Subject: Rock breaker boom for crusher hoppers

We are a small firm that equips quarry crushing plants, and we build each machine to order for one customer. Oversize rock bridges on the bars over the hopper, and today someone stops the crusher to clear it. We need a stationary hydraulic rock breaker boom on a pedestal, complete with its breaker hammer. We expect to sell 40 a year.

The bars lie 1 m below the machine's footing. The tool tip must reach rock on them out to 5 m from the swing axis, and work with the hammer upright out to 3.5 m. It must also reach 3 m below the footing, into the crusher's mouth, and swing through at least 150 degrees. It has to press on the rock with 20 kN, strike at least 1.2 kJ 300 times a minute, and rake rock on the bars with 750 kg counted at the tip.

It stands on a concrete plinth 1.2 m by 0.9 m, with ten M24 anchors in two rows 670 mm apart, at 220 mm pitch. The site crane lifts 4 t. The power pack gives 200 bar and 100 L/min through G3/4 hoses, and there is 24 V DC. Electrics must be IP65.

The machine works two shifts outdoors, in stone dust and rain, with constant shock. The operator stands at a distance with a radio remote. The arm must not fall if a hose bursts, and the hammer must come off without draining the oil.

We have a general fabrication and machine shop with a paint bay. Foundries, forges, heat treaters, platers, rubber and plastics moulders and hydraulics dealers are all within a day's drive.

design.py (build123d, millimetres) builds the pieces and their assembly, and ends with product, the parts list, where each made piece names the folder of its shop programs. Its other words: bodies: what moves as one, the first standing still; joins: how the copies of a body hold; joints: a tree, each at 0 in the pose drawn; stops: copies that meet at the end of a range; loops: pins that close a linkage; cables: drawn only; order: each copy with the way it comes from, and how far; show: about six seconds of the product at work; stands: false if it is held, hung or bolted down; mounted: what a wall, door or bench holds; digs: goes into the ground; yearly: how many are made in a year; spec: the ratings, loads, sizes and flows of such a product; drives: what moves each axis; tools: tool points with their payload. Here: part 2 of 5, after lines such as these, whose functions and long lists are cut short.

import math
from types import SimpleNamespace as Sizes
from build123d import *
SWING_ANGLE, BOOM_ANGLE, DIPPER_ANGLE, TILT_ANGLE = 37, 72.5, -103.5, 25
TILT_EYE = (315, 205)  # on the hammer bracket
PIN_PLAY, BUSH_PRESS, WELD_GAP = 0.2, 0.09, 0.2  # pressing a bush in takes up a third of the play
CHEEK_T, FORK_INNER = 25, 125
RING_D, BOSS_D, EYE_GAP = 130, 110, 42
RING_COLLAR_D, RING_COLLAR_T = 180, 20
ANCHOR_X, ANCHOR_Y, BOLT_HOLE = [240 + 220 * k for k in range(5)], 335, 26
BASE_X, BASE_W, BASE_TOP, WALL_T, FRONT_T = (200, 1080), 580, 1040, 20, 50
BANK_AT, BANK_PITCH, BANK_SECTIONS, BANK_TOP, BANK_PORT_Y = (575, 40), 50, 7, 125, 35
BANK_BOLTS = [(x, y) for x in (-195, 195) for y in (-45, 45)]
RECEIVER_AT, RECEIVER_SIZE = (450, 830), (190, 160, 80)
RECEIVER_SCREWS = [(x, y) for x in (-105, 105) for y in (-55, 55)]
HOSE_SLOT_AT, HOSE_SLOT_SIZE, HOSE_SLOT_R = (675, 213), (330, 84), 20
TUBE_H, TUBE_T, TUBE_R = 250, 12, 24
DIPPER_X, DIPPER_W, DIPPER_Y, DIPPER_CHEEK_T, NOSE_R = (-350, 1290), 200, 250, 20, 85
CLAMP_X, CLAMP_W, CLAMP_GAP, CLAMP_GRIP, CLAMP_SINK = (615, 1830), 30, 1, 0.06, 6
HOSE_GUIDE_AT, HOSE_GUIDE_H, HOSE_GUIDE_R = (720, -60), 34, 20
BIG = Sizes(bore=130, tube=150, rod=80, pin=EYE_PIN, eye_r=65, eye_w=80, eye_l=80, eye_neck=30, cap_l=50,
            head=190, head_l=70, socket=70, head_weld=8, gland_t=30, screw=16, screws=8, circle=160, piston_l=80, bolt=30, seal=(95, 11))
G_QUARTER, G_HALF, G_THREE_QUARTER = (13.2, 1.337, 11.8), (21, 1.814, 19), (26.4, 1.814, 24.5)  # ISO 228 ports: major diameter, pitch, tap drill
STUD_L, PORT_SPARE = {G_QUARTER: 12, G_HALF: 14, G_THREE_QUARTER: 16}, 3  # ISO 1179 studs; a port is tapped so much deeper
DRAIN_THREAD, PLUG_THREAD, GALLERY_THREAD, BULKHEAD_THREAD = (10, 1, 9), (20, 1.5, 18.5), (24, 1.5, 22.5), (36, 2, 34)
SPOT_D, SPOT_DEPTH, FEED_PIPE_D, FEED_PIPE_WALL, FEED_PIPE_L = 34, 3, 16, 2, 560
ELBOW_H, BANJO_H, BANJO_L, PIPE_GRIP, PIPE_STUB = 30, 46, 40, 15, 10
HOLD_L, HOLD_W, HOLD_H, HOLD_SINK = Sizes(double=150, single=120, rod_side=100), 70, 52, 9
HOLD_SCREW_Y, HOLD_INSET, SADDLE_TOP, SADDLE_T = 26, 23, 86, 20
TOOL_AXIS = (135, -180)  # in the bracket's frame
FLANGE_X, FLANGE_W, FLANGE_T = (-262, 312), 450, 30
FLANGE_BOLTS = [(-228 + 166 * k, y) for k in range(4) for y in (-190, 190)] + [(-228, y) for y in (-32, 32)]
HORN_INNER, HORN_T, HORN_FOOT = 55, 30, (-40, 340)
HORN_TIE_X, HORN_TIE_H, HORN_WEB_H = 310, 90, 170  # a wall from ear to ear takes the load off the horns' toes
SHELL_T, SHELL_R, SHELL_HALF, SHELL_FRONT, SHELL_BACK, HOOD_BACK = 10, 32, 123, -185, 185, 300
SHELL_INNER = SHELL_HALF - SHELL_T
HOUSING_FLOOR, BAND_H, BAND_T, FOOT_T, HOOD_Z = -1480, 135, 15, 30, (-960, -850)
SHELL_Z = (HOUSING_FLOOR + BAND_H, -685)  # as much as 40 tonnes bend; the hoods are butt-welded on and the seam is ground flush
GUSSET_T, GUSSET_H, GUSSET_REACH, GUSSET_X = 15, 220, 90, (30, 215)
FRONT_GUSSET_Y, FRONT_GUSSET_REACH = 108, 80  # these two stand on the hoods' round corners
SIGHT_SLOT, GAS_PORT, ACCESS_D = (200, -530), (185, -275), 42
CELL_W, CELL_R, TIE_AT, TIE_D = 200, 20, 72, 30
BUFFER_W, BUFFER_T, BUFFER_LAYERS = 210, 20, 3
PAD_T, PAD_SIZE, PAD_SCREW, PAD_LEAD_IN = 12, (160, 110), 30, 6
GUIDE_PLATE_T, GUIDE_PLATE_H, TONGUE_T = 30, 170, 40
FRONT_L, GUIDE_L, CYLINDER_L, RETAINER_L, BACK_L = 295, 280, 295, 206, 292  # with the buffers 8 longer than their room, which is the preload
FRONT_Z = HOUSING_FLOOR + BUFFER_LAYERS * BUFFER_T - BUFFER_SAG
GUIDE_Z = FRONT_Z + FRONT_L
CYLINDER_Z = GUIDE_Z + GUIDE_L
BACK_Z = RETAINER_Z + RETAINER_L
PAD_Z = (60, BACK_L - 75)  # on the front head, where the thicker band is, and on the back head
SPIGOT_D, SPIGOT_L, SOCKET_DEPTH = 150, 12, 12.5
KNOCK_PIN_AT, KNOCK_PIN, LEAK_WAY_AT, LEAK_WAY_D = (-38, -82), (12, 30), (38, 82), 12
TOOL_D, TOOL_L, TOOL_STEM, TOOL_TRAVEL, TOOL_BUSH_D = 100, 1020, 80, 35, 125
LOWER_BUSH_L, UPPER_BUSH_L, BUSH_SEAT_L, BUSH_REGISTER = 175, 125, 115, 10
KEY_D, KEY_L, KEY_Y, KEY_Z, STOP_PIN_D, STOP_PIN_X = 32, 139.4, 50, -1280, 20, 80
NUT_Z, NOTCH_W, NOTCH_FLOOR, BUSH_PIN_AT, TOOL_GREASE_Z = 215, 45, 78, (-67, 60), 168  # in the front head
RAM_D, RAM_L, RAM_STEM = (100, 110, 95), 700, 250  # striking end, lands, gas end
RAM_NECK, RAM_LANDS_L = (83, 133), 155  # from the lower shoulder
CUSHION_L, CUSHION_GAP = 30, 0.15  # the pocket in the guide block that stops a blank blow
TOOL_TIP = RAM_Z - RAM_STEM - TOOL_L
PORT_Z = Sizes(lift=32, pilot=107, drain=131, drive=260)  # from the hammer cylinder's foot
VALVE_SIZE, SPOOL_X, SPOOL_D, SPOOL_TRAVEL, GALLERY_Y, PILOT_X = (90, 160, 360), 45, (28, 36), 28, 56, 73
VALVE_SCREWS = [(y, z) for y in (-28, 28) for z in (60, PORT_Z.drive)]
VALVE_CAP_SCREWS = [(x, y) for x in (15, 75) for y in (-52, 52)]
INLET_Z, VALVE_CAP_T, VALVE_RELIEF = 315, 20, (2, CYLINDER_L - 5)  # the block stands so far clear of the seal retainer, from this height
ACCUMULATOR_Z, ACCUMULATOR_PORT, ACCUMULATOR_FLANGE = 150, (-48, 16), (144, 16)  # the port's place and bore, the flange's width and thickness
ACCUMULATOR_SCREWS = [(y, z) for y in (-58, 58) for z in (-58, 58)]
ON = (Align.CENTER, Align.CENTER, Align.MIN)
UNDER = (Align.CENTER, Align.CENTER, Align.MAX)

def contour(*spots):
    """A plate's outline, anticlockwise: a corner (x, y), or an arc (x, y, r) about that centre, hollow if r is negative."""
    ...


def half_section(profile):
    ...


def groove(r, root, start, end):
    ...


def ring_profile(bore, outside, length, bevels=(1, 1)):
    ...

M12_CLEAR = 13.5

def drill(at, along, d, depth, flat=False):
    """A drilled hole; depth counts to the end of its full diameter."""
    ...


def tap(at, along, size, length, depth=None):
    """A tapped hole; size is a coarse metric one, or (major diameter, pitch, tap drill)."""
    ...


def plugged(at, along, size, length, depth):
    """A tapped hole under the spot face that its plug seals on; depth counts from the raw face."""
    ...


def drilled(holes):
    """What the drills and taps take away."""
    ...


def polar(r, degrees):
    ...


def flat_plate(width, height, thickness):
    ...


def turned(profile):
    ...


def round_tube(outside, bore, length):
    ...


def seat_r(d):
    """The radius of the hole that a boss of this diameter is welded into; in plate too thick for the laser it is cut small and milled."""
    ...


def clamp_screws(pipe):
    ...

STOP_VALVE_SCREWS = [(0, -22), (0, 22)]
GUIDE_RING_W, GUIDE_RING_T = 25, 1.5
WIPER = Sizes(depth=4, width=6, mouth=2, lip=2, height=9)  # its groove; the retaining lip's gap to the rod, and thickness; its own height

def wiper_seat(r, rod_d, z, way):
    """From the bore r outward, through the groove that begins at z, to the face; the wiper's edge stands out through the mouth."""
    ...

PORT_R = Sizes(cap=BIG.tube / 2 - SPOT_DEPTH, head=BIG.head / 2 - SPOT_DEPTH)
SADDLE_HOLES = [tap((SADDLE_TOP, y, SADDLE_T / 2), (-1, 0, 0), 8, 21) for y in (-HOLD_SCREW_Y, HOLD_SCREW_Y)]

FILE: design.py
def make_valve_saddle():
    """Welded across a barrel, whose axis is z."""
    with BuildPart() as saddle:
        with BuildSketch():
            with Locations((SADDLE_TOP, 0)):
                Rectangle(HOLD_W / 2, HOLD_W, align=(Align.MAX, Align.CENTER))
            Circle(BIG.tube / 2 + 0.1, mode=Mode.SUBTRACT)
        extrude(amount=SADDLE_T)
        add(drilled(SADDLE_HOLES), mode=Mode.SUBTRACT)
    return saddle.part


# ---------------------------------------------------------------- hammer bracket
BRACKET_FLOOR = TOOL_AXIS[1] + FLANGE_T
FLANGE_HOLES = [drill((x, y, FLANGE_T), (0, 0, -1), BOLT_HOLE, FLANGE_T + 2) for x, y in FLANGE_BOLTS]


def flange_outline():
    with BuildSketch() as outline:
        with Locations((sum(FLANGE_X) / 2, 0)):
            RectangleRounded(FLANGE_X[1] - FLANGE_X[0], FLANGE_W, 15)
    return outline.sketch


def make_bracket_flange():
    with BuildPart() as flange:
        extrude(flange_outline(), amount=FLANGE_T)
        add(drilled(FLANGE_HOLES), mode=Mode.SUBTRACT)
    return flange.part


def make_bracket_ear():
    with BuildPart() as ear:
        extrude(contour((-150, BRACKET_FLOOR), (375, BRACKET_FLOOR), (375, -95), (0, 0, RING_COLLAR_D / 2 + 10), (-65, 40, 45)), amount=CHEEK_T)
        Hole(seat_r(RING_D))
    return ear.part


def make_bracket_horn():
    with BuildPart() as horn:
        extrude(contour(*((x, BRACKET_FLOOR) for x in HORN_FOOT), (*TILT_EYE, 88), (0, 0, -NOSE_R - 10), (HORN_FOOT[0], BRACKET_FLOOR + 35)), amount=HORN_T)
        with Locations(TILT_EYE):
            Hole(seat_r(BOSS_D))
    return horn.part


def make_horn_web():
    return flat_plate(2 * HORN_INNER, HORN_WEB_H, HORN_T)


HORN_TIE_W = FORK_INNER - HORN_INNER - HORN_T


def make_horn_tie():
    return flat_plate(HORN_TIE_W, HORN_TIE_H, HORN_T)


# ---------------------------------------------------------------- hammer housing
def make_housing_flange():
    with BuildPart() as flange:
        extrude(flange_outline(), amount=FLANGE_T)
        with BuildSketch():
            with Locations(((SHELL_FRONT + HOOD_BACK) / 2, 0)):
                RectangleRounded(HOOD_BACK - SHELL_FRONT - 2 * SHELL_T, 2 * SHELL_INNER, SHELL_R)
        extrude(amount=FLANGE_T, mode=Mode.SUBTRACT)
        add(drilled(FLANGE_HOLES), mode=Mode.SUBTRACT)
    return flange.part


def half_sizes(t, z0, z1, back, slots=(), bores=()):
    """A bent half of the housing, side wall and half of the front; all are flush inside. back: the side's rear edge, from below."""
    return Sizes(t=t, front=SHELL_FRONT + SHELL_T - t, half=SHELL_INNER + t, tangent=SHELL_FRONT + SHELL_T + SHELL_R, z=(z0, z1), back=back, slots=slots, bores=bores)


def shell_holes(side):
    return [drill((SHELL_FRONT, side * KEY_Y, KEY_Z), (1, 0, 0), ACCESS_D, SHELL_T + 2),
            *(drill((x, side * SHELL_HALF, KEY_Z), (0, -side, 0), ACCESS_D, SHELL_T + 2) for x in (-STOP_PIN_X, STOP_PIN_X))]


SIDE_BACK = [(SHELL_BACK, SHELL_Z[0]), (SHELL_BACK + 60, HOOD_Z[0] - 35, -60), (HOOD_BACK - 55, HOOD_Z[1] + 55, 80), (HOOD_BACK + 20, -630),
             (HOOD_BACK, -FLANGE_T - GUSSET_H), (HOOD_BACK, -FLANGE_T)]
SHELL, HOOD = half_sizes(SHELL_T, *SHELL_Z, SIDE_BACK), half_sizes(SHELL_T, SHELL_Z[1], -FLANGE_T, SIDE_BACK, [SIGHT_SLOT], [GAS_PORT])
BAND_FLARE = 45
BAND = half_sizes(BAND_T, HOUSING_FLOOR, SHELL_Z[0], [(SHELL_BACK + BAND_FLARE + 8, HOUSING_FLOOR), (SHELL_BACK + 12, SHELL_Z[0])])
SLOT_SIZE, GAS_PORT_D, GAS_RING_D = (130, 36), 36, 60


def bent_half(h, side, holes=()):
    """side: -1 toward the keepers, 1 away from them."""
    corner = (h.tangent, side * (SHELL_INNER - SHELL_R))
    with BuildPart() as half:
        with BuildSketch(Plane.XY.offset(h.z[0])):
            with Locations(corner):
                quarter = (Align.MAX, Align.MIN if side > 0 else Align.MAX)
                Circle(SHELL_R + h.t)
                Circle(SHELL_R, mode=Mode.SUBTRACT)
                Rectangle(h.half, h.half, align=quarter, mode=Mode.INTERSECT)
            with Locations((h.front + h.t / 2, corner[1] / 2)):
                Rectangle(h.t, abs(corner[1]))
        extrude(amount=h.z[1] - h.z[0])
        with BuildSketch(Plane.XZ.offset(-side * (h.half - h.t / 2))):
            add(contour((h.tangent, h.back[-1][1]), (h.tangent, h.back[0][1]), *h.back))
            with Locations((0, sum(h.z) / 2)):
                Rectangle(3 * HOOD_BACK, h.z[1] - h.z[0], mode=Mode.INTERSECT)
            for at in h.slots:
                with Locations(at):
                    SlotOverall(*SLOT_SIZE, rotation=90, mode=Mode.SUBTRACT)
            for at in h.bores:
                with Locations(at):
                    Circle(GAS_PORT_D / 2, mode=Mode.SUBTRACT)
        extrude(amount=h.t / 2, both=True)
        if holes:
            add(drilled(holes), mode=Mode.SUBTRACT)
    return half.part


def make_near_shell():
    return bent_half(SHELL, -1, shell_holes(-1))


def make_far_shell():
    return bent_half(SHELL, 1, shell_holes(1))


def make_near_hood():
    return bent_half(HOOD, -1)


def make_far_hood():
    return bent_half(HOOD, 1)


def make_near_band():
    return bent_half(BAND, -1)


def make_far_band():
    return bent_half(BAND, 1)


def make_lower_back():
    with BuildPart() as back:
        with BuildSketch():
            with Locations((0, HOUSING_FLOOR)):
                Rectangle(2 * SHELL_INNER, HOOD_Z[0] - HOUSING_FLOOR, align=(Align.CENTER, Align.MIN))
            with Locations((-KEY_Y, KEY_Z), (KEY_Y, KEY_Z), (0, FRONT_Z + TOOL_GREASE_Z)):
                Circle(ACCESS_D / 2, mode=Mode.SUBTRACT)  # for a drift against the tool's retainers, and for the grease gun
        extrude(amount=SHELL_T)
    return back.part


HOOD_RISE = (HOOD_BACK - SHELL_BACK, HOOD_Z[1] - HOOD_Z[0])


def make_hood_slope():
    return flat_plate(2 * SHELL_INNER, round(math.hypot(*HOOD_RISE)) - 3, SHELL_T)


def make_upper_back():
    with BuildPart() as back:
        with BuildSketch():
            with Locations((0, -FLANGE_T)):
                Rectangle(2 * SHELL_INNER, -FLANGE_T - HOOD_Z[1] - SHELL_T + 2, align=(Align.CENTER, Align.MAX))
            with Locations((0, CYLINDER_Z + INLET_Z)):
                RectangleRounded(180, 130, 30, mode=Mode.SUBTRACT)  # the hoses' window
            with Locations((0, GAS_PORT[1])):
                Circle(GAS_RING_D / 2, mode=Mode.SUBTRACT)  # in line with the gas valve, for the charging hose
            with Locations((0, CYLINDER_Z + ACCUMULATOR_Z)):
                Circle(GAS_PORT_D / 2, mode=Mode.SUBTRACT)  # the accumulator is charged through this
        extrude(amount=SHELL_T)
    return back.part


CLAW_RISE = (-BAND_FLARE + 4, BAND_H)


def make_claw_plate():
    return flat_plate(2 * SHELL_INNER, round(math.hypot(*CLAW_RISE)) - 5, SHELL_T)


def make_foot_plate():
    with BuildPart() as foot:
        with BuildSketch():
            with Locations((22, 0)):
                RectangleRounded(456, 284, 15)
        extrude(amount=FOOT_T)
        Hole(TOOL_BUSH_D / 2 + 5)
    return foot.part


def housing_gusset(reach):
    with BuildPart() as gusset:
        extrude(contour((0, 0), (0, -GUSSET_H), (8, -GUSSET_H), (reach, -15), (reach, 0)), amount=GUSSET_T)
    return gusset.part


def make_flange_gusset():
    return housing_gusset(GUSSET_REACH)


def make_front_gusset():
    return housing_gusset(FRONT_GUSSET_REACH)


def make_gas_port_ring():
    return round_tube(GAS_RING_D, GAS_PORT_D, 15)


def make_guide_plate():
    return flat_plate(2 * SHELL_INNER, GUIDE_PLATE_H, GUIDE_PLATE_T)


def make_guide_tongue():  # hangs from the bracket behind the back head, so that the cell can be lifted out
    return flat_plate(2 * SHELL_INNER - 30, 200, TONGUE_T)


# ---------------------------------------------------------------- power cell
TIE_SPOTS = [(x, y) for x in (-TIE_AT, TIE_AT) for y in (-TIE_AT, TIE_AT)]
SIDES = [(1, 0), (0, 1), (-1, 0), (0, -1)]
CELL_HALF = CELL_W / 2
PORT_RING, PILOT_RING, FACE_RING_DEPTH = (26, 2), (14, 2), 1.5  # the O-rings where oil crosses a flat joint


def tie_holes(top, depth):
    return [drill((x, y, top), (0, 0, -1), TIE_D + 1, depth) for x, y in TIE_SPOTS]


def pad_holes(z):
    return [tap((x * CELL_HALF, y * CELL_HALF, z + up), (-x, -y, 0), 10, 18) for x, y in SIDES for up in (-PAD_SCREW, PAD_SCREW)]


def knock_holes(*ends):
    """For the pins that clock each block to the next; ends: 0, or the block's length."""
    return [drill((*KNOCK_PIN_AT, z), (0, 0, -1 if z else 1), KNOCK_PIN[0], KNOCK_PIN[1] / 2 + 1) for z in ends]


def leak_holes(z, root, *ends):
    """A plugged cross hole into the drain groove at z, and the way along the block from it to each of these ends."""
    x = LEAK_WAY_AT[0]
    return [*plugged((x, CELL_HALF, z), (0, -1, 0), DRAIN_THREAD, 10, round(CELL_HALF - math.sqrt((root - 1) ** 2 - x ** 2))),
            *(drill((*LEAK_WAY_AT, end), (0, 0, -1 if end else 1), LEAK_WAY_D, abs(end - z) + 5 if len(ends) == 1 else max(ends) / 2 + 1) for end in ends)]


def leak_seat(z):
    return drill((*LEAK_WAY_AT, z), (0, 0, -1), PILOT_RING[0] + 2 * PILOT_RING[1], FACE_RING_DEPTH, flat=True)


def spigot(z, way):
    """Centres a block in the next one and carries an O-ring; listed from the joint outward."""
    r = SPIGOT_D / 2 - 0.03
    return [(r, z), *groove(r, SPIGOT_D / 2 - 2.4, z + 3.5 * way, z + 7.5 * way), (r, z + SPIGOT_L * way, 1.5)]


def cell_block(length, bore, spigots=(), holes=()):
    with BuildPart() as block:
        with BuildSketch():
            RectangleRounded(CELL_W, CELL_W, CELL_R)
        extrude(amount=length)
        for outline in spigots:
            revolve(half_section([(0, outline[0][1]), *outline, (0, outline[-1][1])]), axis=Axis.Z)
        revolve(half_section([(0, bore[0][1]), *bore, (0, bore[-1][1])]), axis=Axis.Z, mode=Mode.SUBTRACT)
        add(drilled(holes), mode=Mode.SUBTRACT)
    return block.part


def flare(r, z, way):
    """A lead-in at the mouth of a bore, in the order of rising z."""
    return [(r + 1.5, z), (r, z + 1.5 * way)][::way]


RAM_R, LAND_R, GAS_R = (d / 2 + gap for d, gap in zip(RAM_D, (0.08, 0.04, 0.08)))  # the lands guide; both ends have seals and more room
BUSH_R, REGISTER_R, SOCKET_R = TOOL_BUSH_D / 2, TOOL_BUSH_D / 2 + 0.08, SPIGOT_D / 2
KEY_HEIGHT = KEY_Z - FRONT_Z
# At each end of the piston the oil meets a drain groove, which leads to the return, then a buffer ring, and only then the u-cup.
RAM_SEAL_Z, RAM_BUFFER_Z, RAM_BUFFER_D, GUIDE_ROOM_L = 180, 200, 115, 160
RAM_WIPER_Z = GUIDE_ROOM_L + WIPER.lip + WIPER.width
GAS_BUFFER_Z, GAS_SEAL_Z, GAS_SEAL_D, RETAINER_LAND_L = 38, (50, 80), 110, 120
BUFFER_RING_L, LEAK_GROOVE_W, GUIDE_LEAK, RETAINER_LEAK = 6, 12, (220, 56), (26, 54)  # a drain groove's middle and root
CHAMBER_R, CUSHION_R, CUSHION_Z = 60, RAM_D[1] / 2 + CUSHION_GAP, GUIDE_L + SPIGOT_L - CUSHION_L


def leak_groove(r, z, root):
    return groove(r, root, z - LEAK_GROOVE_W / 2, z + LEAK_GROOVE_W / 2)


FRONT_BORE = [*flare(BUSH_R, 0, 1), *groove(BUSH_R, TOOL_D / 2 + 3, BUSH_SEAT_L, FRONT_L - BUSH_SEAT_L), *flare(BUSH_R, FRONT_L, -1)]
FRONT_HOLES = [*tie_holes(FRONT_L, FRONT_L - NUT_Z), *pad_holes(PAD_Z[0]), *knock_holes(FRONT_L),
               *(drill((-CELL_HALF, y, KEY_HEIGHT), (1, 0, 0), KEY_D + 1, CELL_W + 2) for y in (-KEY_Y, KEY_Y)),
               *(drill((x, -CELL_HALF, KEY_HEIGHT), (0, 1, 0), STOP_PIN_D, CELL_W + 2) for x in (-STOP_PIN_X, STOP_PIN_X)),
               drill((BUSH_PIN_AT[0], -CELL_HALF, BUSH_PIN_AT[1]), (0, 1, 0), STOP_PIN_D, CELL_W + 2),
               tap((CELL_HALF, 0, TOOL_GREASE_Z), (-1, 0, 0), G_QUARTER, 10, CELL_HALF - TOOL_D / 2)]
GUIDE_BORE = [*flare(REGISTER_R, 0, 1), (REGISTER_R, BUSH_REGISTER), (56, BUSH_REGISTER), (56, GUIDE_ROOM_L),
              *wiper_seat(RAM_R, RAM_D[0], RAM_WIPER_Z, -1)[::-1], *groove(RAM_R, 60, RAM_SEAL_Z, RAM_SEAL_Z + 13),
              *groove(RAM_R, RAM_BUFFER_D / 2, RAM_BUFFER_Z, RAM_BUFFER_Z + BUFFER_RING_L + 0.3), *leak_groove(RAM_R, *GUIDE_LEAK),
              (RAM_R, CUSHION_Z), (CUSHION_R, CUSHION_Z), *flare(CUSHION_R, GUIDE_L + SPIGOT_L, -1)]
GUIDE_HOLES = [*tie_holes(GUIDE_L, GUIDE_L + 2), *knock_holes(0, GUIDE_L), *leak_holes(*GUIDE_LEAK, GUIDE_L), leak_seat(GUIDE_L)]
CYLINDER_GROOVES, LIFT_CHAMBER_TOP = [(PORT_Z.pilot, 10), (PORT_Z.drain, 10), (PORT_Z.drive, 30)], PORT_Z.lift + 12
CYLINDER_BORE = [*flare(SOCKET_R, 0, 1), (SOCKET_R, SOCKET_DEPTH), (CHAMBER_R, SOCKET_DEPTH), (CHAMBER_R, LIFT_CHAMBER_TOP), (LAND_R, LIFT_CHAMBER_TOP),
                 *(p for z, w in CYLINDER_GROOVES for p in groove(LAND_R, CHAMBER_R, z - w / 2, z + w / 2)),
                 (LAND_R, CYLINDER_L - SOCKET_DEPTH), (SOCKET_R, CYLINDER_L - SOCKET_DEPTH), *flare(SOCKET_R, CYLINDER_L, -1)]
PORT_D = Sizes(lift=20, pilot=8, drain=9, drive=22)
CYLINDER_HOLES = [*tie_holes(CYLINDER_L, CYLINDER_L + 2), *knock_holes(0, CYLINDER_L), *leak_holes(PORT_Z.drain, CHAMBER_R, 0, CYLINDER_L), leak_seat(CYLINDER_L),
                  *(drill((CELL_HALF, 0, z), (-1, 0, 0), getattr(PORT_D, name), 43) for name, z in vars(PORT_Z).items()),
                  *(tap((CELL_HALF, y, z), (-1, 0, 0), 16, 26) for y, z in VALVE_SCREWS)]
RETAINER_BORE = [*flare(GAS_R, -SPIGOT_L, 1), *leak_groove(GAS_R, *RETAINER_LEAK), *groove(GAS_R, GAS_SEAL_D / 2, GAS_BUFFER_Z, GAS_BUFFER_Z + BUFFER_RING_L + 0.3),
                 *(p for z in GAS_SEAL_Z for p in groove(GAS_R, GAS_SEAL_D / 2, z, z + 11)),
                 (GAS_R, RETAINER_LAND_L), (CHAMBER_R, RETAINER_LAND_L), (CHAMBER_R, RETAINER_L + SPIGOT_L)]
RETAINER_HOLES = [*tie_holes(RETAINER_L, RETAINER_L + 2), *knock_holes(0, RETAINER_L), *leak_holes(*RETAINER_LEAK, 0)]
GAS_ROOM_L = 180
BACK_BORE = [*flare(SOCKET_R, 0, 1), (SOCKET_R, SOCKET_DEPTH), (CHAMBER_R, SOCKET_DEPTH), (CHAMBER_R, GAS_ROOM_L)]
GAS_VALVE_Z = GAS_PORT[1] - BACK_Z
BACK_HOLES = [*tie_holes(BACK_L, BACK_L + 2), *pad_holes(PAD_Z[1]), *knock_holes(0), *plugged((CELL_HALF, 0, GAS_VALVE_Z), (-1, 0, 0), G_HALF, STUD_L[G_HALF] + PORT_SPARE, 44),
              tap((0, 0, BACK_L), (0, 0, -1), 20, 35)]  # for the eye bolt that the cell is lifted by


def make_front_head():
    with BuildPart() as head:
        add(cell_block(FRONT_L, FRONT_BORE, holes=FRONT_HOLES))
        with Locations((0, 0, NUT_Z)), PolarLocations(NOTCH_FLOOR, 4, start_angle=45):
            Box(CELL_W, CELL_W, NOTCH_W, align=(Align.MIN, Align.CENTER, Align.CENTER), mode=Mode.SUBTRACT)  # the tie nuts can't turn in these
    return head.part


def make_guide_block():
    return cell_block(GUIDE_L, GUIDE_BORE, [spigot(GUIDE_L, 1)], GUIDE_HOLES)


def make_hammer_cylinder():
    return cell_block(CYLINDER_L, CYLINDER_BORE, holes=CYLINDER_HOLES)


def make_seal_retainer():
    return cell_block(RETAINER_L, RETAINER_BORE, [spigot(0, -1), spigot(RETAINER_L, 1)], RETAINER_HOLES)


def make_back_head():
    return cell_block(BACK_L, BACK_BORE, holes=BACK_HOLES)


TOOL_BORE_R, BUSH_OUT_R = TOOL_D / 2 + 0.2, (TOOL_BUSH_D + BUSH_PRESS) / 2
THRUST_LIP = 30
BUSH_PIN_Z, BUSH_PIN_ROOM = BUSH_PIN_AT[1] + LOWER_BUSH_L - BUSH_SEAT_L, STOP_PIN_D / 2 + 0.5  # a cross pin in this groove keeps the blows from working the bush out
LOWER_BUSH = [(TOOL_BORE_R, 0, 3), (BUSH_OUT_R, 0, 2), *groove(BUSH_OUT_R, -BUSH_PIN_AT[0] - BUSH_PIN_ROOM, BUSH_PIN_Z - BUSH_PIN_ROOM, BUSH_PIN_Z + BUSH_PIN_ROOM),
              (BUSH_OUT_R, LOWER_BUSH_L, 2), (TOOL_BORE_R, LOWER_BUSH_L, 1), *groove(TOOL_BORE_R, TOOL_BORE_R + 2, 100, 90)]
UPPER_BUSH = [(TOOL_BORE_R, 0, 3), (BUSH_OUT_R, 0, 2), (BUSH_OUT_R, UPPER_BUSH_L, 2), (TOOL_STEM / 2 + 1, UPPER_BUSH_L, 1),
              (TOOL_STEM / 2 + 1, UPPER_BUSH_L - THRUST_LIP), (TOOL_BORE_R, UPPER_BUSH_L - THRUST_LIP)]
TOOL_KEY = [(0, 0), (KEY_D / 2, 0, 2), (KEY_D / 2, KEY_L, 2), (0, KEY_L)]
TOOL_SHOULDER = GUIDE_Z + BUSH_REGISTER - THRUST_LIP - TOOL_TRAVEL


def make_lower_tool_bush():
    return turned(LOWER_BUSH)


def make_upper_tool_bush():
    return turned(UPPER_BUSH)


def make_tool_retainer():
    return turned(TOOL_KEY)


def make_tool():
    """A moil point, hanging on its retainers."""
    r, top = TOOL_D / 2, TOOL_TIP + TOOL_L
    with BuildPart() as tool:
        revolve(half_section([(0, TOOL_TIP), (8, TOOL_TIP), (r, TOOL_TIP + 190), (r, TOOL_SHOULDER, 2), (TOOL_STEM / 2, TOOL_SHOULDER), (TOOL_STEM / 2, top, 3), (0, top)]), axis=Axis.Z)
        with BuildSketch(Plane.YZ):
            with Locations([(y, KEY_Z - TOOL_TRAVEL / 2 - 2.4) for y in (-KEY_Y, KEY_Y)]):
                SlotCenterToCenter(TOOL_TRAVEL + 4, KEY_D + 0.8, rotation=90)
        extrude(amount=r, both=True, mode=Mode.SUBTRACT)
    return tool.part


# The cycle, by the piston's rise. Pressing the tool in raises it 35, out of the cushion, and the supply lifts it on its lower shoulder.
# At 120 that shoulder uncovers the pilot groove: the spool goes down and lets the supply onto the larger upper shoulder.
# Under 47 the neck joins the pilot groove to the drain: the spool rises, and the piston strikes at 35. Under 30 and over 138 oil cushions it.
# On 100 L/min and 15 bar of nitrogen that is about 1.5 kJ, 370 times a minute at 120 bar; at 70 C against 20 bar of return, 1.8 kJ at 155 bar.
def make_hammer_piston():
    """z = 0 is the lower shoulder."""
    strike, land, gas = (d / 2 for d in RAM_D)
    return turned([(0, -RAM_STEM), (strike, -RAM_STEM, 4), (strike, 0), (land, 0), *groove(land, strike, *RAM_NECK), (land, RAM_LANDS_L), (gas, RAM_LANDS_L),
                   (gas, RAM_L - RAM_STEM, 4), (0, RAM_L - RAM_STEM)])


# The valve block: x out from the cylinder's face. Supply runs down the gallery at -y, return up the one at +y.
SPOOL_STEP, SPOOL_FLOOR, SUPPLY_PORT_Z, RETURN_PORT_Z, PILOT_STEP = 300, 205, 293, 222, 252
CROSS_WAYS = [(-1, PORT_Z.lift, GALLERY_THREAD), (-1, SUPPLY_PORT_Z, GALLERY_THREAD), (1, PORT_Z.drain, PLUG_THREAD), (1, RETURN_PORT_Z, GALLERY_THREAD)]
VALVE_SCREW_SEAT, SPOOL_LEAD_IN = (26, 20), 1
FACE_RINGS = {PORT_RING: (PORT_Z.lift, PORT_Z.drive), PILOT_RING: (PORT_Z.pilot, PORT_Z.drain)}
VALVE_PLUG_HOLES = [
    *(h for y in (-GALLERY_Y, GALLERY_Y) for h in plugged((SPOOL_X, y, 0), (0, 0, 1), GALLERY_THREAD, 17, INLET_Z - 3)),
    *(h for side, z, size in CROSS_WAYS for h in plugged((SPOOL_X, side * VALVE_SIZE[1] / 2, z), (0, -side, 0), size, 27, VALVE_SIZE[1] / 2)),
    *plugged((PILOT_X, 0, 0), (0, 0, 1), PLUG_THREAD, 17, PILOT_STEP)]
VALVE_HOLES = [
    *VALVE_PLUG_HOLES,
    *(drill((0, 0, z), (1, 0, 0), getattr(PORT_D, name), PILOT_X if name == "pilot" else SPOOL_X) for name, z in vars(PORT_Z).items()),
    drill((PILOT_X, 0, VALVE_SIZE[2]), (0, 0, -1), PORT_D.pilot, VALVE_SIZE[2] - PILOT_STEP),
    *(tap((VALVE_SIZE[0], y, z), (-1, 0, 0), G_THREE_QUARTER, STUD_L[G_THREE_QUARTER] + PORT_SPARE, VALVE_SIZE[0] - SPOOL_X)
      for y, z in ((-GALLERY_Y, INLET_Z), (GALLERY_Y, INLET_Z))),
    drill((VALVE_SIZE[0], ACCUMULATOR_PORT[0], ACCUMULATOR_Z), (-1, 0, 0), ACCUMULATOR_PORT[1], VALVE_SIZE[0] - SPOOL_X),
    *(tap((VALVE_SIZE[0], y, ACCUMULATOR_Z + z), (-1, 0, 0), 12, 17) for y, z in ACCUMULATOR_SCREWS),
    *(h for y, z in VALVE_SCREWS for h in (drill((VALVE_SIZE[0], y, z), (-1, 0, 0), 17.5, VALVE_SIZE[0] + 2), drill((VALVE_SIZE[0], y, z), (-1, 0, 0), *VALVE_SCREW_SEAT, flat=True))),
    *(tap((x, y, VALVE_SIZE[2]), (0, 0, -1), 12, 20) for x, y in VALVE_CAP_SCREWS)]
CAP_RECESS = (53, 60, 4)  # its middle, diameter and depth: it joins the pilot hole to the spool's end
CAP_RING, CAP_RING_SEAT = (62, 3), (68.4, 2.4)
SPOOL_R = [d / 2 - 0.015 for d in SPOOL_D]
# The spool stops on its stubs, so that the supply always reaches the underside of its large land and raises it when the pilot is drained.
SPOOL_L = VALVE_SIZE[2] + CAP_RECESS[2] - SPOOL_TRAVEL - SPOOL_FLOOR
SPOOL = [(0, -SPOOL_L), (7, -SPOOL_L, 0.5), (7, -98), (SPOOL_R[0], -98, 0.5), (SPOOL_R[0], -82), (7, -82), (7, -31),
         (SPOOL_R[1], -31), (SPOOL_R[1], -4, 0.5), (7, -4), (7, 0), (0, 0)]


def make_valve_block():
    with BuildPart() as block:
        Box(*VALVE_SIZE, align=(Align.MIN, Align.CENTER, Align.MIN))
        with Locations((SPOOL_X, 0, VALVE_SIZE[2])):
            CounterBoreHole(SPOOL_D[0] / 2, SPOOL_D[1] / 2, VALVE_SIZE[2] - SPOOL_STEP, VALVE_SIZE[2] - SPOOL_FLOOR)
        chamfer(block.faces().sort_by(Axis.Z)[-1].inner_wires()[0].edges(), SPOOL_LEAD_IN)
        with Locations((0, 0, VALVE_RELIEF[1])):
            Box(VALVE_RELIEF[0], *VALVE_SIZE[1:], align=(Align.MIN, Align.CENTER, Align.MIN), mode=Mode.SUBTRACT)
        add(drilled([drill((0, 0, z), (1, 0, 0), bore + 2 * cord, FACE_RING_DEPTH, flat=True) for (bore, cord), heights in FACE_RINGS.items() for z in heights]), mode=Mode.SUBTRACT)
        add(drilled(VALVE_HOLES), mode=Mode.SUBTRACT)
    return block.part


def make_valve_cap():
    x, d, depth = CAP_RECESS
    with BuildPart() as cap:
        with BuildSketch():
            with Locations((VALVE_SIZE[0] / 2 + 5, 0)):
                RectangleRounded(VALVE_SIZE[0] + 6, 134, 8)
        extrude(amount=VALVE_CAP_T)
        with Locations((x, 0)):
            Cylinder(d / 2, depth, align=ON, mode=Mode.SUBTRACT)
            Cylinder(CAP_RING_SEAT[0] / 2, CAP_RING_SEAT[1], align=ON, mode=Mode.SUBTRACT)
        with Locations(VALVE_CAP_SCREWS):
            Hole(M12_CLEAR / 2)
    return cap.part


def make_valve_spool():
    return turned(SPOOL)


PAD_HOLES, PAD_HOLE_D, PAD_SINK_D = [(0, -PAD_SCREW), (0, PAD_SCREW)], 11, 26


def make_wear_pad():
    with BuildPart() as pad:
        with BuildSketch():
            RectangleRounded(*PAD_SIZE, 10)
        extrude(amount=PAD_T)
        chamfer(pad.edges().group_by(Axis.Z)[-1], PAD_LEAD_IN)
        with Locations([(x, y, PAD_T) for x, y in PAD_HOLES]):
            CounterSinkHole(PAD_HOLE_D / 2, PAD_SINK_D / 2, counter_sink_angle=90)
    return pad.part


def make_lower_buffer():
    with BuildPart() as buffer:
        with BuildSketch():
            RectangleRounded(BUFFER_W, BUFFER_W, 15)
        extrude(amount=BUFFER_T)
        Hole(BUSH_R + 0.5)
    return buffer.part


def make_upper_buffer():
    with BuildPart() as buffer:
        with BuildSketch():
            RectangleRounded(BUFFER_W, BUFFER_W, 15)
            with Locations([(1.25 * x, 1.25 * y) for x, y in TIE_SPOTS]):
                RectangleRounded(96, 96, 28, mode=Mode.SUBTRACT)  # clear of the tie nuts
        extrude(amount=BUFFER_T)
    return buffer.part


# ---------------------------------------------------------------- bought parts
HEX = {12: (18, 7.5), 24: (36, 15), 30: (46, 18.7)}  # across flats, head height
NUT_H = {24: 21.5, 30: 25.6}
SOCKET = {6: (10, 5), 8: (13, 6), 12: (18, 10), 16: (24, 14), 24: (36, 19), 30: (45, 22)}  # head diameter, key


def hexagon(across_flats):
    with BuildSketch() as sketch:
        RegularPolygon(across_flats / 2, 6, major_radius=False, rotation=30)
    return sketch.sketch


def hex_bolt(d, length):
    flats, height = HEX[d]
    with BuildPart() as bolt:
        extrude(hexagon(flats), amount=height)
        revolve(half_section([(0, 0), (flats * 0.6, 0), (flats * 0.6, height, flats * 0.1), (0, height)]), axis=Axis.Z, mode=Mode.INTERSECT)
        Cylinder(d / 2, length, align=UNDER)
    return bolt.part


def cap_screw(d, length):
    head, key = SOCKET[d]
    with BuildPart() as screw:
        revolve(half_section([(0, -length), (d / 2, -length, 0.6), (d / 2, 0), (head / 2, 0), (head / 2, d, d / 12), (0, d)]), axis=Axis.Z)
        with BuildSketch(Plane.XY.offset(d)):
            add(hexagon(key))
        extrude(amount=-0.55 * d, mode=Mode.SUBTRACT)
    return screw.part


def nut(d):
    flats = HEX[d][0]
    with BuildPart() as piece:
        extrude(hexagon(flats), amount=NUT_H[d])
        revolve(half_section([(d / 2, 0), (flats * 0.6, 0, flats * 0.1), (flats * 0.6, NUT_H[d], flats * 0.1), (d / 2, NUT_H[d])]), axis=Axis.Z, mode=Mode.INTERSECT)
    return piece.part


def lock_nut(d):
    with BuildPart() as piece:
        add(nut(d))
        revolve(half_section([(d / 2, NUT_H[d]), (0.7 * d, NUT_H[d]), (0.7 * d, 1.2 * d, 0.1 * d), (d / 2, 1.2 * d)]), axis=Axis.Z)  # the nylon ring's collar
    return piece.part


def o_ring(bore, cord):
    with BuildPart() as ring:
        Torus((bore + cord) / 2, cord / 2)
    return ring.part


def u_cup(rod_d, groove_d, height):
    """A rod seal; its lips open toward +z, and are drawn as they stand before fitting."""
    r, w = rod_d / 2, (groove_d - rod_d) / 2
    return turned([(r + 0.07 * w, 0), (r + w, 0), (r + 1.08 * w, 0.8 * height), (r + w, height), (r + 0.7 * w, height), (r + w / 2, 0.55 * height),
                   (r + 0.3 * w, height), (r, height), (r - 0.08 * w, 0.8 * height)])


def wiper(rod_d):
    """Its edge scrapes toward +z, and is drawn as it stands before fitting."""
    r, w = rod_d / 2, WIPER
    return turned([(r + 0.8, 0), (r + w.depth, 0), (r + w.depth, w.width), (r + w.mouth - 0.2, w.width), (r + 0.6, w.height), (r - 0.3, w.height), (r + 0.8, w.width / 2)])


def guide_ring(bore, width):
    """Cut from strip, so that it springs into its groove."""
    with BuildPart() as ring:
        add(round_tube(bore + 2 * GUIDE_RING_T - 0.06, bore + 0.06, width))
        Box(bore, 3, width, align=(Align.MIN, Align.CENTER, Align.MIN), mode=Mode.SUBTRACT)
    return ring.part


def make_pad_screw():
    with BuildPart() as screw:
        revolve(half_section([(0, -25), (5, -25, 1), (5, -6.2), (11.2, 0), (0, 0)]), axis=Axis.Z)
        extrude(hexagon(6), amount=-4.4, mode=Mode.SUBTRACT)
    return screw.part


NIPPLE_STUD = 8


def make_grease_nipple():
    with BuildPart() as nipple:
        extrude(hexagon(14), amount=3)
        revolve(half_section([(0, -NIPPLE_STUD), (G_QUARTER[0] / 2, -NIPPLE_STUD, 0.6), (G_QUARTER[0] / 2, 0), (3, 0), (3, 3), (2.45, 4.4), (2.45, 5.8),
                              (3.25, 6.8), (3.25, 7.9), (1.6, 10.5), (0, 10.5)]), axis=Axis.Z)
    return nipple.part


PLUG_STUD, DRAIN_PLUG_STUD = 14, 8

def screw_plug(d, length=PLUG_STUD, collar=(2.5, 4)):
    r, height = d / 2 + collar[0], collar[1]
    with BuildPart() as plug:
        revolve(half_section([(0, -length), (d / 2, -length, 1), (d / 2, 0), (r, 0), (r, height, 0.5), (0, height)]), axis=Axis.Z)
        with BuildSketch(Plane.XY.offset(height)):
            add(hexagon(d / 2))
        extrude(amount=-height - length / 4, mode=Mode.SUBTRACT)
    return plug.part


EXTERNAL_CIRCLIP_T = 2  # ring thickness
EXTERNAL_CIRCLIP_LUG = 6.9  # height of the lugs, across the ring
EXTERNAL_CIRCLIP_B = 5.1  # ring's width opposite the gap
EXTERNAL_CIRCLIP_HOLE = 2.5  # plier holes
EXTERNAL_CIRCLIP_WIDE = 5.0  # width of a lug, along the ring
EXTERNAL_CIRCLIP_GROOVE = 47  # groove diameter
EXTERNAL_CIRCLIP_GAP = 6.3  # gap between the lugs, fitted


def make_external_circlip_ring():
    inner = EXTERNAL_CIRCLIP_GROOVE / 2  # it sits on the groove's floor
    across = EXTERNAL_CIRCLIP_GAP / 2 + EXTERNAL_CIRCLIP_WIDE / 2  # from the middle to a plier hole
    with BuildPart() as ring:
        with BuildSketch() as flat:
            with Locations((0, 0.2 * EXTERNAL_CIRCLIP_B)):
                Circle(inner + 0.8 * EXTERNAL_CIRCLIP_B)  # off centre: the ring thins towards its lugs
            with Locations((-across, -0.6 * inner), (across, -0.6 * inner)):
                Rectangle(EXTERNAL_CIRCLIP_WIDE, inner + EXTERNAL_CIRCLIP_LUG, align=(Align.CENTER, Align.MAX))
            Circle(inner + EXTERNAL_CIRCLIP_LUG, mode=Mode.INTERSECT)
            Circle(inner, mode=Mode.SUBTRACT)
            Rectangle(EXTERNAL_CIRCLIP_GAP, inner + 2 * EXTERNAL_CIRCLIP_LUG, align=(Align.CENTER, Align.MAX), mode=Mode.SUBTRACT)
            fillet(flat.vertices(), 0.15 * EXTERNAL_CIRCLIP_B)
            down = math.sqrt((inner + EXTERNAL_CIRCLIP_LUG - EXTERNAL_CIRCLIP_HOLE) ** 2 - across**2)
            with Locations((-across, -down), (across, -down)):
                Circle(EXTERNAL_CIRCLIP_HOLE / 2, mode=Mode.SUBTRACT)  # for the pliers
        extrude(amount=EXTERNAL_CIRCLIP_T)
    return ring.part


def spring_pin(d, length):
    with BuildPart() as pin:
        revolve(half_section(ring_profile(0.6 * d, d, length)), axis=Axis.Z)
        Box(0.15 * d, d, length, align=(Align.CENTER, Align.MIN, Align.MIN), mode=Mode.SUBTRACT)
    return pin.part


TIE_FOOT = FRONT_Z + NUT_Z + NOTCH_W / 2 - NUT_H[TIE_D] - 4
TIE_L = 1195


def make_tie_bolt():
    return turned([(0, 0), (TIE_D / 2, 0, 2), (TIE_D / 2, TIE_L, 2), (0, TIE_L)])


FITTING_HEX_H = 14
FERRULE = {G_QUARTER: (19, 17, 40, 5), G_HALF: (27, 28, 60, 10), G_THREE_QUARTER: (32, 36, 70, 16)}  # hexagon, ferrule's diameter and length, bore
HOSE_D = {G_QUARTER: 13, G_HALF: 22, G_THREE_QUARTER: 30}


def hose_end(thread):
    """A stud adapter and the crimped hose end whose swivel nut sits on it, as one; z = 0 is the port's face."""
    flats, d, length, bore = FERRULE[thread]
    top = FITTING_HEX_H + length
    with BuildPart() as end:
        extrude(hexagon(flats), amount=FITTING_HEX_H)
        revolve(half_section([(0, -STUD_L[thread]), (thread[0] / 2, -STUD_L[thread], 1), (thread[0] / 2, FITTING_HEX_H + 6), (d / 2, FITTING_HEX_H + 6, 2), (d / 2, top, 1), (0, top)]), axis=Axis.Z)
        Hole(bore / 2)
    return end.part


def elbow(thread, outlet_l):
    """An adjustable stud elbow; its outlet points along +x, ELBOW_H over the port."""
    flats, outlet_d, _, bore = FERRULE[thread]
    with BuildPart() as piece:
        extrude(hexagon(flats), amount=10)
        Cylinder(thread[0] / 2, STUD_L[thread], align=UNDER)
        with Locations((0, 0, 10)):
            Box(thread[0], thread[0], ELBOW_H - 10 + thread[0] / 2, align=ON)
        outlet = Plane.YZ.shift_origin((0, 0, ELBOW_H))
        with Locations(outlet):
            Cylinder(thread[0] / 2 - 1, outlet_l, align=ON)
        with Locations(outlet.offset(thread[0] / 2 + 8)):
            Cylinder(outlet_d / 2, outlet_l - thread[0] / 2 - 8, align=ON)
        with Locations(outlet):
            Cylinder(bore / 2, outlet_l, align=ON, mode=Mode.SUBTRACT)
        with Locations((0, 0, ELBOW_H)):
            Cylinder(bore / 2, ELBOW_H + STUD_L[thread], align=UNDER, mode=Mode.SUBTRACT)
    return piece.part


HOSE_ELBOW_L, FINE_ELBOW_L, UNION_L, PORT_L, PIPE_NUT = 85, 50, 110, 19, 30


def make_banjo():
    """The ring of a banjo coupling; its outlet points along +x, ELBOW_H over the port."""
    outlet = Plane.YZ.shift_origin((0, 0, ELBOW_H))
    with BuildPart() as ring:
        Cylinder(SPOT_D / 2 - 0.5, BANJO_H, align=ON)
        with Locations(outlet):
            Cylinder(11, BANJO_L, align=ON)
        with BuildSketch(outlet.offset(BANJO_L)):
            add(hexagon(PIPE_NUT))
        extrude(amount=-20)
        Hole(G_HALF[0] / 2 + 0.1)
        with Locations((0, 0, ELBOW_H)):
            Cylinder(14, 18, mode=Mode.SUBTRACT)
        with Locations(outlet.offset(BANJO_L)):
            CounterBoreHole(5, FEED_PIPE_D / 2, PIPE_GRIP, BANJO_L)
    return ring.part


def make_banjo_bolt():
    """z = 0 is the port's face."""
    with BuildPart() as bolt:
        revolve(half_section([(6, -STUD_L[G_HALF]), (G_HALF[0] / 2, -STUD_L[G_HALF], 1), (G_HALF[0] / 2, BANJO_H), (0, BANJO_H), (0, ELBOW_H + 6), (6, ELBOW_H + 6)]), axis=Axis.Z)
        with BuildSketch(Plane.XY.offset(BANJO_H)):
            add(hexagon(27))
        extrude(amount=10)
        with Locations(Plane.YZ.shift_origin((0, 0, ELBOW_H))):
            Hole(5)
    return bolt.part


def union(pipe, thread):
    """A cutting-ring coupling with the hose's crimped end; z = 0 is the pipe's end."""
    _, d, length, bore = FERRULE[thread]
    with BuildPart() as piece:
        with BuildSketch(Plane.XY.offset(-PIPE_GRIP)):
            add(hexagon(pipe.nut))
        extrude(amount=PIPE_GRIP + 25)
        revolve(half_section([(0, 25), (d / 2 - 4, 25), (d / 2 - 4, UNION_L - length), (d / 2, UNION_L - length, 2), (d / 2, UNION_L, 1), (0, UNION_L)]), axis=Axis.Z)
        Cylinder(pipe.d / 2, PIPE_GRIP, align=UNDER, mode=Mode.SUBTRACT)
        Hole(bore / 2)
    return piece.part


def clamp_half(pipe):
    """A gap stays between the two halves, so that the screws squeeze the pipe."""
    length, height, _ = pipe.clamp
    with BuildPart() as clamp:
        Box(CLAMP_W, length, (height - CLAMP_GAP) / 2, align=ON)
        with Locations(Plane((0, 0, 0), x_dir=(1, 0, 0), z_dir=(0, 0, -1))), Locations(clamp_screws(pipe)):
            CounterBoreHole(3.3, 5.5, CLAMP_SINK)
        with Locations(Plane.YZ), Locations((0, height / 2)):
            Hole((pipe.d - CLAMP_GRIP) / 2)
    return clamp.part


STOP_VALVE_L, STOP_VALVE_H = 110, 45


def make_shut_off_valve():
    """A block ball valve along x, with its lever removed for work and a square for it on top."""
    with BuildPart() as valve:
        Box(60, 62, STOP_VALVE_H, align=ON)
        with Locations((0, 0, STOP_VALVE_H)):
            Cylinder(13, 8, align=ON)
            Box(12, 12, 22, align=ON)
        way = Plane.YZ.shift_origin((0, 0, STOP_VALVE_H / 2))
        with BuildSketch(way):
            add(hexagon(36))
        extrude(amount=STOP_VALVE_L / 2, both=True)
        with Locations(STOP_VALVE_SCREWS):
            Hole(4.5)
        with Locations(way):
            Hole(8)
        with Locations(way.offset(-STOP_VALVE_L / 2), way.offset(STOP_VALVE_L / 2)):
            Cylinder(G_THREE_QUARTER[0] / 2, 2 * PORT_L, mode=Mode.SUBTRACT)
    return valve.part


# A block on its saddles: z = 0 is its seat, x runs toward the rod. The cartridges' insides are not drawn
def block_sizes(length, pipes, hoses, cartridges, pilots=()):
    """pipes: the ends that are piped, -1 to the cap and 1 to the head. hoses: its G1/2 ports, as (at, outward). pilots: its G1/4 ports, as (end, height)."""
    end, inset = length / 2, length / 2 - HOLD_INSET
    return Sizes(length=length, cartridges=cartridges, saddles=(-inset, inset),
                 pipes=[Plane((side * (end + PIPE_STUB), 0, PIPE_HEIGHT[side]), (0, 0, 1), (side, 0, 0)) for side in pipes],
                 ports=[*((G_HALF, *port) for port in hoses), *((G_QUARTER, (side * end, PILOT_Y, z), (side, 0, 0)) for side, z in pilots)])


PIPE_HEIGHT, PILOT_Y, PILOT_Z = {-1: PORT_R.cap + ELBOW_H - SADDLE_TOP, 1: PORT_R.head + ELBOW_H - SADDLE_TOP}, 24, (12, 40)
DOUBLE_VALVE = block_sizes(HOLD_L.double, (-1, 1), [((side * (HOLD_L.double / 2 - HOLD_INSET), 0, HOLD_H), (0, 0, 1)) for side in (-1, 1)], (-18, 18))
# Of a single valve's G1/4 ports one is its pilot, and the other branches from its hose to pilot the opposite valve.
SINGLE_VALVE = block_sizes(HOLD_L.single, (-1,), [((0, HOLD_W / 2, PIPE_HEIGHT[-1] + 4), (0, 1, 0))], (0,), [(1, PILOT_Z[0]), (-1, PILOT_Z[1])])
ROD_SIDE_VALVE = block_sizes(HOLD_L.rod_side, (1,), [((-HOLD_L.rod_side / 2, 0, PIPE_HEIGHT[1]), (-1, 0, 0))], (0,), [(1, PILOT_Z[0]), (-1, PILOT_Z[0])])


def port_depth(size):
    return STUD_L[size] + PORT_SPARE


def saddle_block(b):
    with BuildPart() as block:
        Box(b.length, HOLD_W, HOLD_H, align=ON)
        for x in b.cartridges:
            with BuildSketch(Plane.XZ.offset(HOLD_W / 2).shift_origin((x, -HOLD_W / 2, HOLD_H / 2))) as cartridge:
                add(hexagon(24))
            extrude(cartridge.sketch, amount=40)
        for end in b.pipes:
            with BuildSketch(end.offset(-PIPE_STUB)):
                add(hexagon(PIPE_NUT))
            extrude(amount=PIPE_STUB + PIPE_GRIP)
            with Locations(end.offset(PIPE_GRIP)):
                CounterBoreHole(5, FEED_PIPE_D / 2, PIPE_GRIP, PIPE_GRIP + PIPE_STUB + (HOLD_INSET if len(b.pipes) > 1 else b.length / 2))
        for size, at, outward in b.ports:
            with Locations(Plane(at, z_dir=outward)):
                CounterBoreHole(FERRULE[size][3] / 2, size[0] / 2, port_depth(size), 40 if size is G_HALF else port_depth(size) + 2)
        with Locations([(x, y, HOLD_H) for x in b.saddles for y in (-HOLD_SCREW_Y, HOLD_SCREW_Y)]):
            CounterBoreHole(4.5, 7, HOLD_SINK)
    return block.part


def make_accumulator():
    """z = 0 is its flange's face, which has the seat of an O-ring round the port."""
    (width, flange_t), (offset, bore) = ACCUMULATOR_FLANGE, ACCUMULATOR_PORT
    with BuildPart() as shell:
        with BuildSketch():
            RectangleRounded(width, width, 14)
        extrude(amount=flange_t)
        with Locations(ACCUMULATOR_SCREWS):
            Hole(M12_CLEAR / 2)
        revolve(half_section([(0, flange_t), (65, flange_t), (65, 84, 18), (12, 84), (12, 94, 1), (0, 94)]), axis=Axis.Z)
        with Locations(Plane((offset, 0, 0), z_dir=(0, 0, -1))):
            CounterBoreHole(bore / 2, PORT_RING[0] / 2 + PORT_RING[1], FACE_RING_DEPTH, flange_t)
    return shell.part


def make_gas_valve():
    with BuildPart() as valve:
        extrude(hexagon(27), amount=12)
        revolve(half_section([(0, -STUD_L[G_HALF]), (G_HALF[0] / 2, -STUD_L[G_HALF], 1), (G_HALF[0] / 2, 12), (8, 12), (8, 30, 1), (0, 30)]), axis=Axis.Z)
    return valve.part


# Sections from the front: swing, its cross-line relief block, lift, dipper, tilt, hammer, inlet.
BANK_THREADS = [G_HALF] * 5 + [G_THREE_QUARTER] * 2
BANK_SOCKET = (215, 60)  # the ends of its two cable plugs: from its middle, and up
BANK_PORTS = [((k - (BANK_SECTIONS - 1) / 2) * BANK_PITCH, y, thread) for k, thread in enumerate(BANK_THREADS) for y in (-BANK_PORT_Y, BANK_PORT_Y)]


def make_valve_bank():
    with BuildPart() as bank:
        Box(420, 120, 12, align=ON)
        Box(BANK_SECTIONS * BANK_PITCH - 10, 110, BANK_TOP - 10, align=ON)
        with Locations((0, 0, 20)), GridLocations(BANK_PITCH, 0, BANK_SECTIONS, 1):
            Box(BANK_PITCH - 2, 130, BANK_TOP - 20, align=ON)
        spools = [x for x, _, _ in BANK_PORTS[:2:2] + BANK_PORTS[4:12:2]]
        with Locations([(x, 0, 60) for x in spools]):
            Cylinder(21, 280, rotation=(90, 0, 0))  # the solenoids
        with Locations([(x, side * 110, 75) for x in spools for side in (-1, 1)]):
            Box(28, 28, 40, align=ON)  # their plugs
        with Locations((0, 0, BANK_SOCKET[1])):
            Cylinder(13, 2 * BANK_SOCKET[0], rotation=(0, 90, 0))
        with Locations((BANK_PORTS[-1][0], 0, 95)):
            Cylinder(12, 60, rotation=(0, 90, 0), align=ON)  # the main relief valve
        with Locations(BANK_BOLTS):
            Hole(6.75)
        for x, y, thread in BANK_PORTS:
            with Locations((x, y, BANK_TOP)):
                Cylinder(thread[0] / 2, PORT_L, align=UNDER, mode=Mode.SUBTRACT)
    return bank.part


def make_radio_receiver():
    width, height, depth = RECEIVER_SIZE
    with BuildPart() as receiver:
        with BuildSketch():
            RectangleRounded(width + 45, height - 25, 8)
        extrude(amount=5)
        with BuildSketch():
            RectangleRounded(width, height, 14)
        extrude(amount=depth)
        fillet(receiver.edges().group_by(Axis.Z)[-1], 6)
        with Locations((0, 0, depth)):
            Box(110, 75, 3, align=UNDER, mode=Mode.SUBTRACT)  # the recess of its status window
        with Locations((0, -height / 2, depth / 2)):
            Box(85, 24, 35)  # the socket
        with Locations(RECEIVER_SCREWS):
            Hole(4.5)
    return receiver.part


PLUG_L, SOCKET_L, CORD_GRIP_L, BULKHEAD_L = 95, 35, 25, 25


def make_supply_port():
    """Screwed into the rear wall from outside, with a port at each end."""
    with BuildPart() as coupling:
        extrude(hexagon(46), amount=BULKHEAD_L)
        Cylinder(BULKHEAD_THREAD[0] / 2, WALL_T, align=UNDER)
        with Locations((0, 0, BULKHEAD_L), Plane((0, 0, -WALL_T), z_dir=(0, 0, -1))):
            CounterBoreHole(8, G_THREE_QUARTER[0] / 2, PORT_L, BULKHEAD_L)
    return coupling.part


BRASS_CABLE_GLAND_D = 20  # entry thread, major diameter
BRASS_CABLE_GLAND_TL = 7  # length of the entry thread
BRASS_CABLE_GLAND_S = 24  # spanner size of body and dome nut
BRASS_CABLE_GLAND_H = 24  # height above the panel, tightened
BRASS_CABLE_GLAND_HEX = 5.8  # height of the body's hexagon
BRASS_CABLE_GLAND_NECK = 20.5  # neck inside the dome nut
BRASS_CABLE_GLAND_SEAL = 16.9  # outside of the seal
BRASS_CABLE_GLAND_CMAX = 13  # thickest cable


def brass_cable_gland_helper(s, z, h):
    with BuildPart() as hexagon:
        with Locations((0, 0, z)):
            Cylinder(0.578 * s, h, align=(Align.CENTER, Align.CENTER, Align.MIN))
        chamfer(hexagon.faces().sort_by(Axis.Z)[-1].edges(), 0.05 * s)
        with BuildSketch(Plane.XY.offset(z)):
            RegularPolygon(s / 2, 6, major_radius=False)
        extrude(amount=h, mode=Mode.INTERSECT)
    return hexagon.part


def make_brass_cable_gland_body():
    r, top = BRASS_CABLE_GLAND_D / 2, 0.66 * BRASS_CABLE_GLAND_H
    with BuildPart() as body:
        add(brass_cable_gland_helper(BRASS_CABLE_GLAND_S, 0, BRASS_CABLE_GLAND_HEX))
        with BuildSketch(Plane.XZ):  # entry thread below, neck for the dome nut above
            Polygon((0, -BRASS_CABLE_GLAND_TL), (r - 0.7, -BRASS_CABLE_GLAND_TL), (r, 0.7 - BRASS_CABLE_GLAND_TL), (r, 0.5), (BRASS_CABLE_GLAND_NECK / 2, 0.5), (BRASS_CABLE_GLAND_NECK / 2, top), (0, top), align=None)
        revolve(axis=Axis.Z)
        with BuildSketch(Plane.XZ):  # cable bore, and the pocket of the seal
            Polygon((0, -BRASS_CABLE_GLAND_TL - 1), (BRASS_CABLE_GLAND_CMAX / 2 + 0.4, -BRASS_CABLE_GLAND_TL - 1), (BRASS_CABLE_GLAND_CMAX / 2 + 0.4, BRASS_CABLE_GLAND_HEX), (BRASS_CABLE_GLAND_SEAL / 2, BRASS_CABLE_GLAND_HEX), (BRASS_CABLE_GLAND_SEAL / 2, top + 1), (0, top + 1), align=None)
        revolve(axis=Axis.Z, mode=Mode.SUBTRACT)
    return body.part


def make_brass_cable_gland_seal():
    with BuildPart() as seal:
        with BuildSketch(Plane.XZ):
            Polygon((BRASS_CABLE_GLAND_CMAX / 2, BRASS_CABLE_GLAND_HEX), (BRASS_CABLE_GLAND_SEAL / 2 - 0.05, BRASS_CABLE_GLAND_HEX), (BRASS_CABLE_GLAND_SEAL / 2 - 0.05, 0.7 * BRASS_CABLE_GLAND_H), (BRASS_CABLE_GLAND_CMAX / 2 + 0.6, 0.93 * BRASS_CABLE_GLAND_H), (BRASS_CABLE_GLAND_CMAX / 2, 0.93 * BRASS_CABLE_GLAND_H), align=None)
        revolve(axis=Axis.Z)
    return seal.part


def make_brass_cable_gland_dome_nut():
    low, mouth = BRASS_CABLE_GLAND_HEX + 1, BRASS_CABLE_GLAND_CMAX / 2 + 0.7
    with BuildPart() as nut:
        add(brass_cable_gland_helper(BRASS_CABLE_GLAND_S, low, 0.64 * BRASS_CABLE_GLAND_H - low))
        with BuildSketch(Plane.XZ):  # the rounded dome
            with BuildLine():
                Polyline((0, low), (0.48 * BRASS_CABLE_GLAND_S, low), (0.48 * BRASS_CABLE_GLAND_S, 0.7 * BRASS_CABLE_GLAND_H))
                RadiusArc((0.48 * BRASS_CABLE_GLAND_S, 0.7 * BRASS_CABLE_GLAND_H), (mouth + 0.5, BRASS_CABLE_GLAND_H), -0.42 * BRASS_CABLE_GLAND_S)
                Polyline((mouth + 0.5, BRASS_CABLE_GLAND_H), (0, BRASS_CABLE_GLAND_H), (0, low))
            make_face()
        revolve(axis=Axis.Z)
        with BuildSketch(Plane.XZ):  # thread, then the cone that squeezes the seal
            Polygon((0, low - 1), (BRASS_CABLE_GLAND_NECK / 2 + 0.05, low - 1), (BRASS_CABLE_GLAND_NECK / 2 + 0.05, 0.67 * BRASS_CABLE_GLAND_H), (BRASS_CABLE_GLAND_SEAL / 2, 0.7 * BRASS_CABLE_GLAND_H + 0.1), (mouth, 0.93 * BRASS_CABLE_GLAND_H), (mouth, BRASS_CABLE_GLAND_H + 1), (0, BRASS_CABLE_GLAND_H + 1), align=None)
        revolve(axis=Axis.Z, mode=Mode.SUBTRACT)
    return nut.part


TRIM_LAP, TRIM_SKIN = 8, 3


def make_guide_trim():
    """Clipped round the hose guide's eye; z = 0 is the guide's face."""
    r, top = HOSE_GUIDE_R, TUBE_T + TRIM_SKIN
    return turned([(r - TRIM_SKIN, -TRIM_SKIN, 1), (r + TRIM_LAP, -TRIM_SKIN), *groove(r + TRIM_LAP, r, 0, TUBE_T), (r + TRIM_LAP, top), (r - TRIM_SKIN, top, 1)])


def make_edge_trim():
    """Clipped over the edge of the hoses' slot; z = 0 is the plate's underside."""
    lap, skin = TRIM_LAP, TRIM_SKIN
    with BuildPart() as trim:
        for grow, z, height, mode in ((lap, -skin, WALL_T + 2 * skin, Mode.ADD), (-skin, -skin, WALL_T + 2 * skin, Mode.SUBTRACT)):
            with BuildSketch(Plane.XY.offset(z)):
                RectangleRounded(*(size + 2 * grow for size in HOSE_SLOT_SIZE), HOSE_SLOT_R + grow)
            extrude(amount=height, mode=mode)
        with BuildSketch():
            Rectangle(*(2 * size for size in HOSE_SLOT_SIZE))
            RectangleRounded(*HOSE_SLOT_SIZE, HOSE_SLOT_R, mode=Mode.SUBTRACT)
        extrude(amount=WALL_T, mode=Mode.SUBTRACT)
    return trim.part


def make_power_socket():
    """Screwed into the rear wall from outside; its lead leaves by a cord grip on the stud."""
    with BuildPart() as socket:
        extrude(hexagon(27), amount=8)
        revolve(half_section([(5, -WALL_T), (5, -WALL_T - CORD_GRIP_L), (9, -WALL_T - CORD_GRIP_L, 2), (9, -WALL_T), (10, -WALL_T),
                              (10, 8), (11.5, 8), (11.5, SOCKET_L, 1), (9, SOCKET_L), (9, 15), (0, 15), (0, -WALL_T)]), axis=Axis.Z)
    return socket.part


def make_receiver_plug():
    """A hooded multi-pin plug; z = 0 is the receiver's underside."""
    with BuildPart() as plug:
        with BuildSketch():
            RectangleRounded(100, 48, 6)
        extrude(amount=70)
        chamfer(plug.edges().group_by(Axis.Z)[-1], 5)
        Cylinder(15, PLUG_L, align=ON)
        Box(85, 35, 12, align=ON, mode=Mode.SUBTRACT)
    return plug.part


# ---------------------------------------------------------------- where things lie
def frame(origin, x, z):
    return Plane(origin=origin, x_dir=x, z_dir=z).location


def point(place, *at):
    return list((place * Pos(*at)).position)


def way(place, *along):
    return list((Vector(point(place, *along)) - place.position).normalized())


def both(place, inner, thickness):
    """A pair of side plates or bushes, the one on the keepers' side first."""
    return [place * Pos(0, 0, -inner - thickness), place * Pos(0, 0, inner)]


def opposed(place, inner, at=(0, 0)):
    """A pair of bosses, each with its z outward, the one on the keepers' side first."""
    return [place * Pos(*at, -inner) * FLIP, place * Pos(*at, inner)]


def across(place, start, length, angle):
    """A web between side plates; it runs from start at that angle, with its thickness to the left."""
    return place * frame((*start, 0), (0, 0, 1), (*polar(1, angle + 90), 0)) * Pos(0, length / 2, 0)


def lengthwise(place, x, y, z=0):
    return place * frame((x, y, z), (0, 0, 1), (1, 0, 0))


WORLD, FLIP = Location(), Rot(180, 0, 0)
POST = Rot(0, 0, SWING_ANGLE) * frame((0, 0, 0), (-1, 0, 0), (0, 1, 0))
POST_PLAN = Rot(0, 0, SWING_ANGLE + 180)
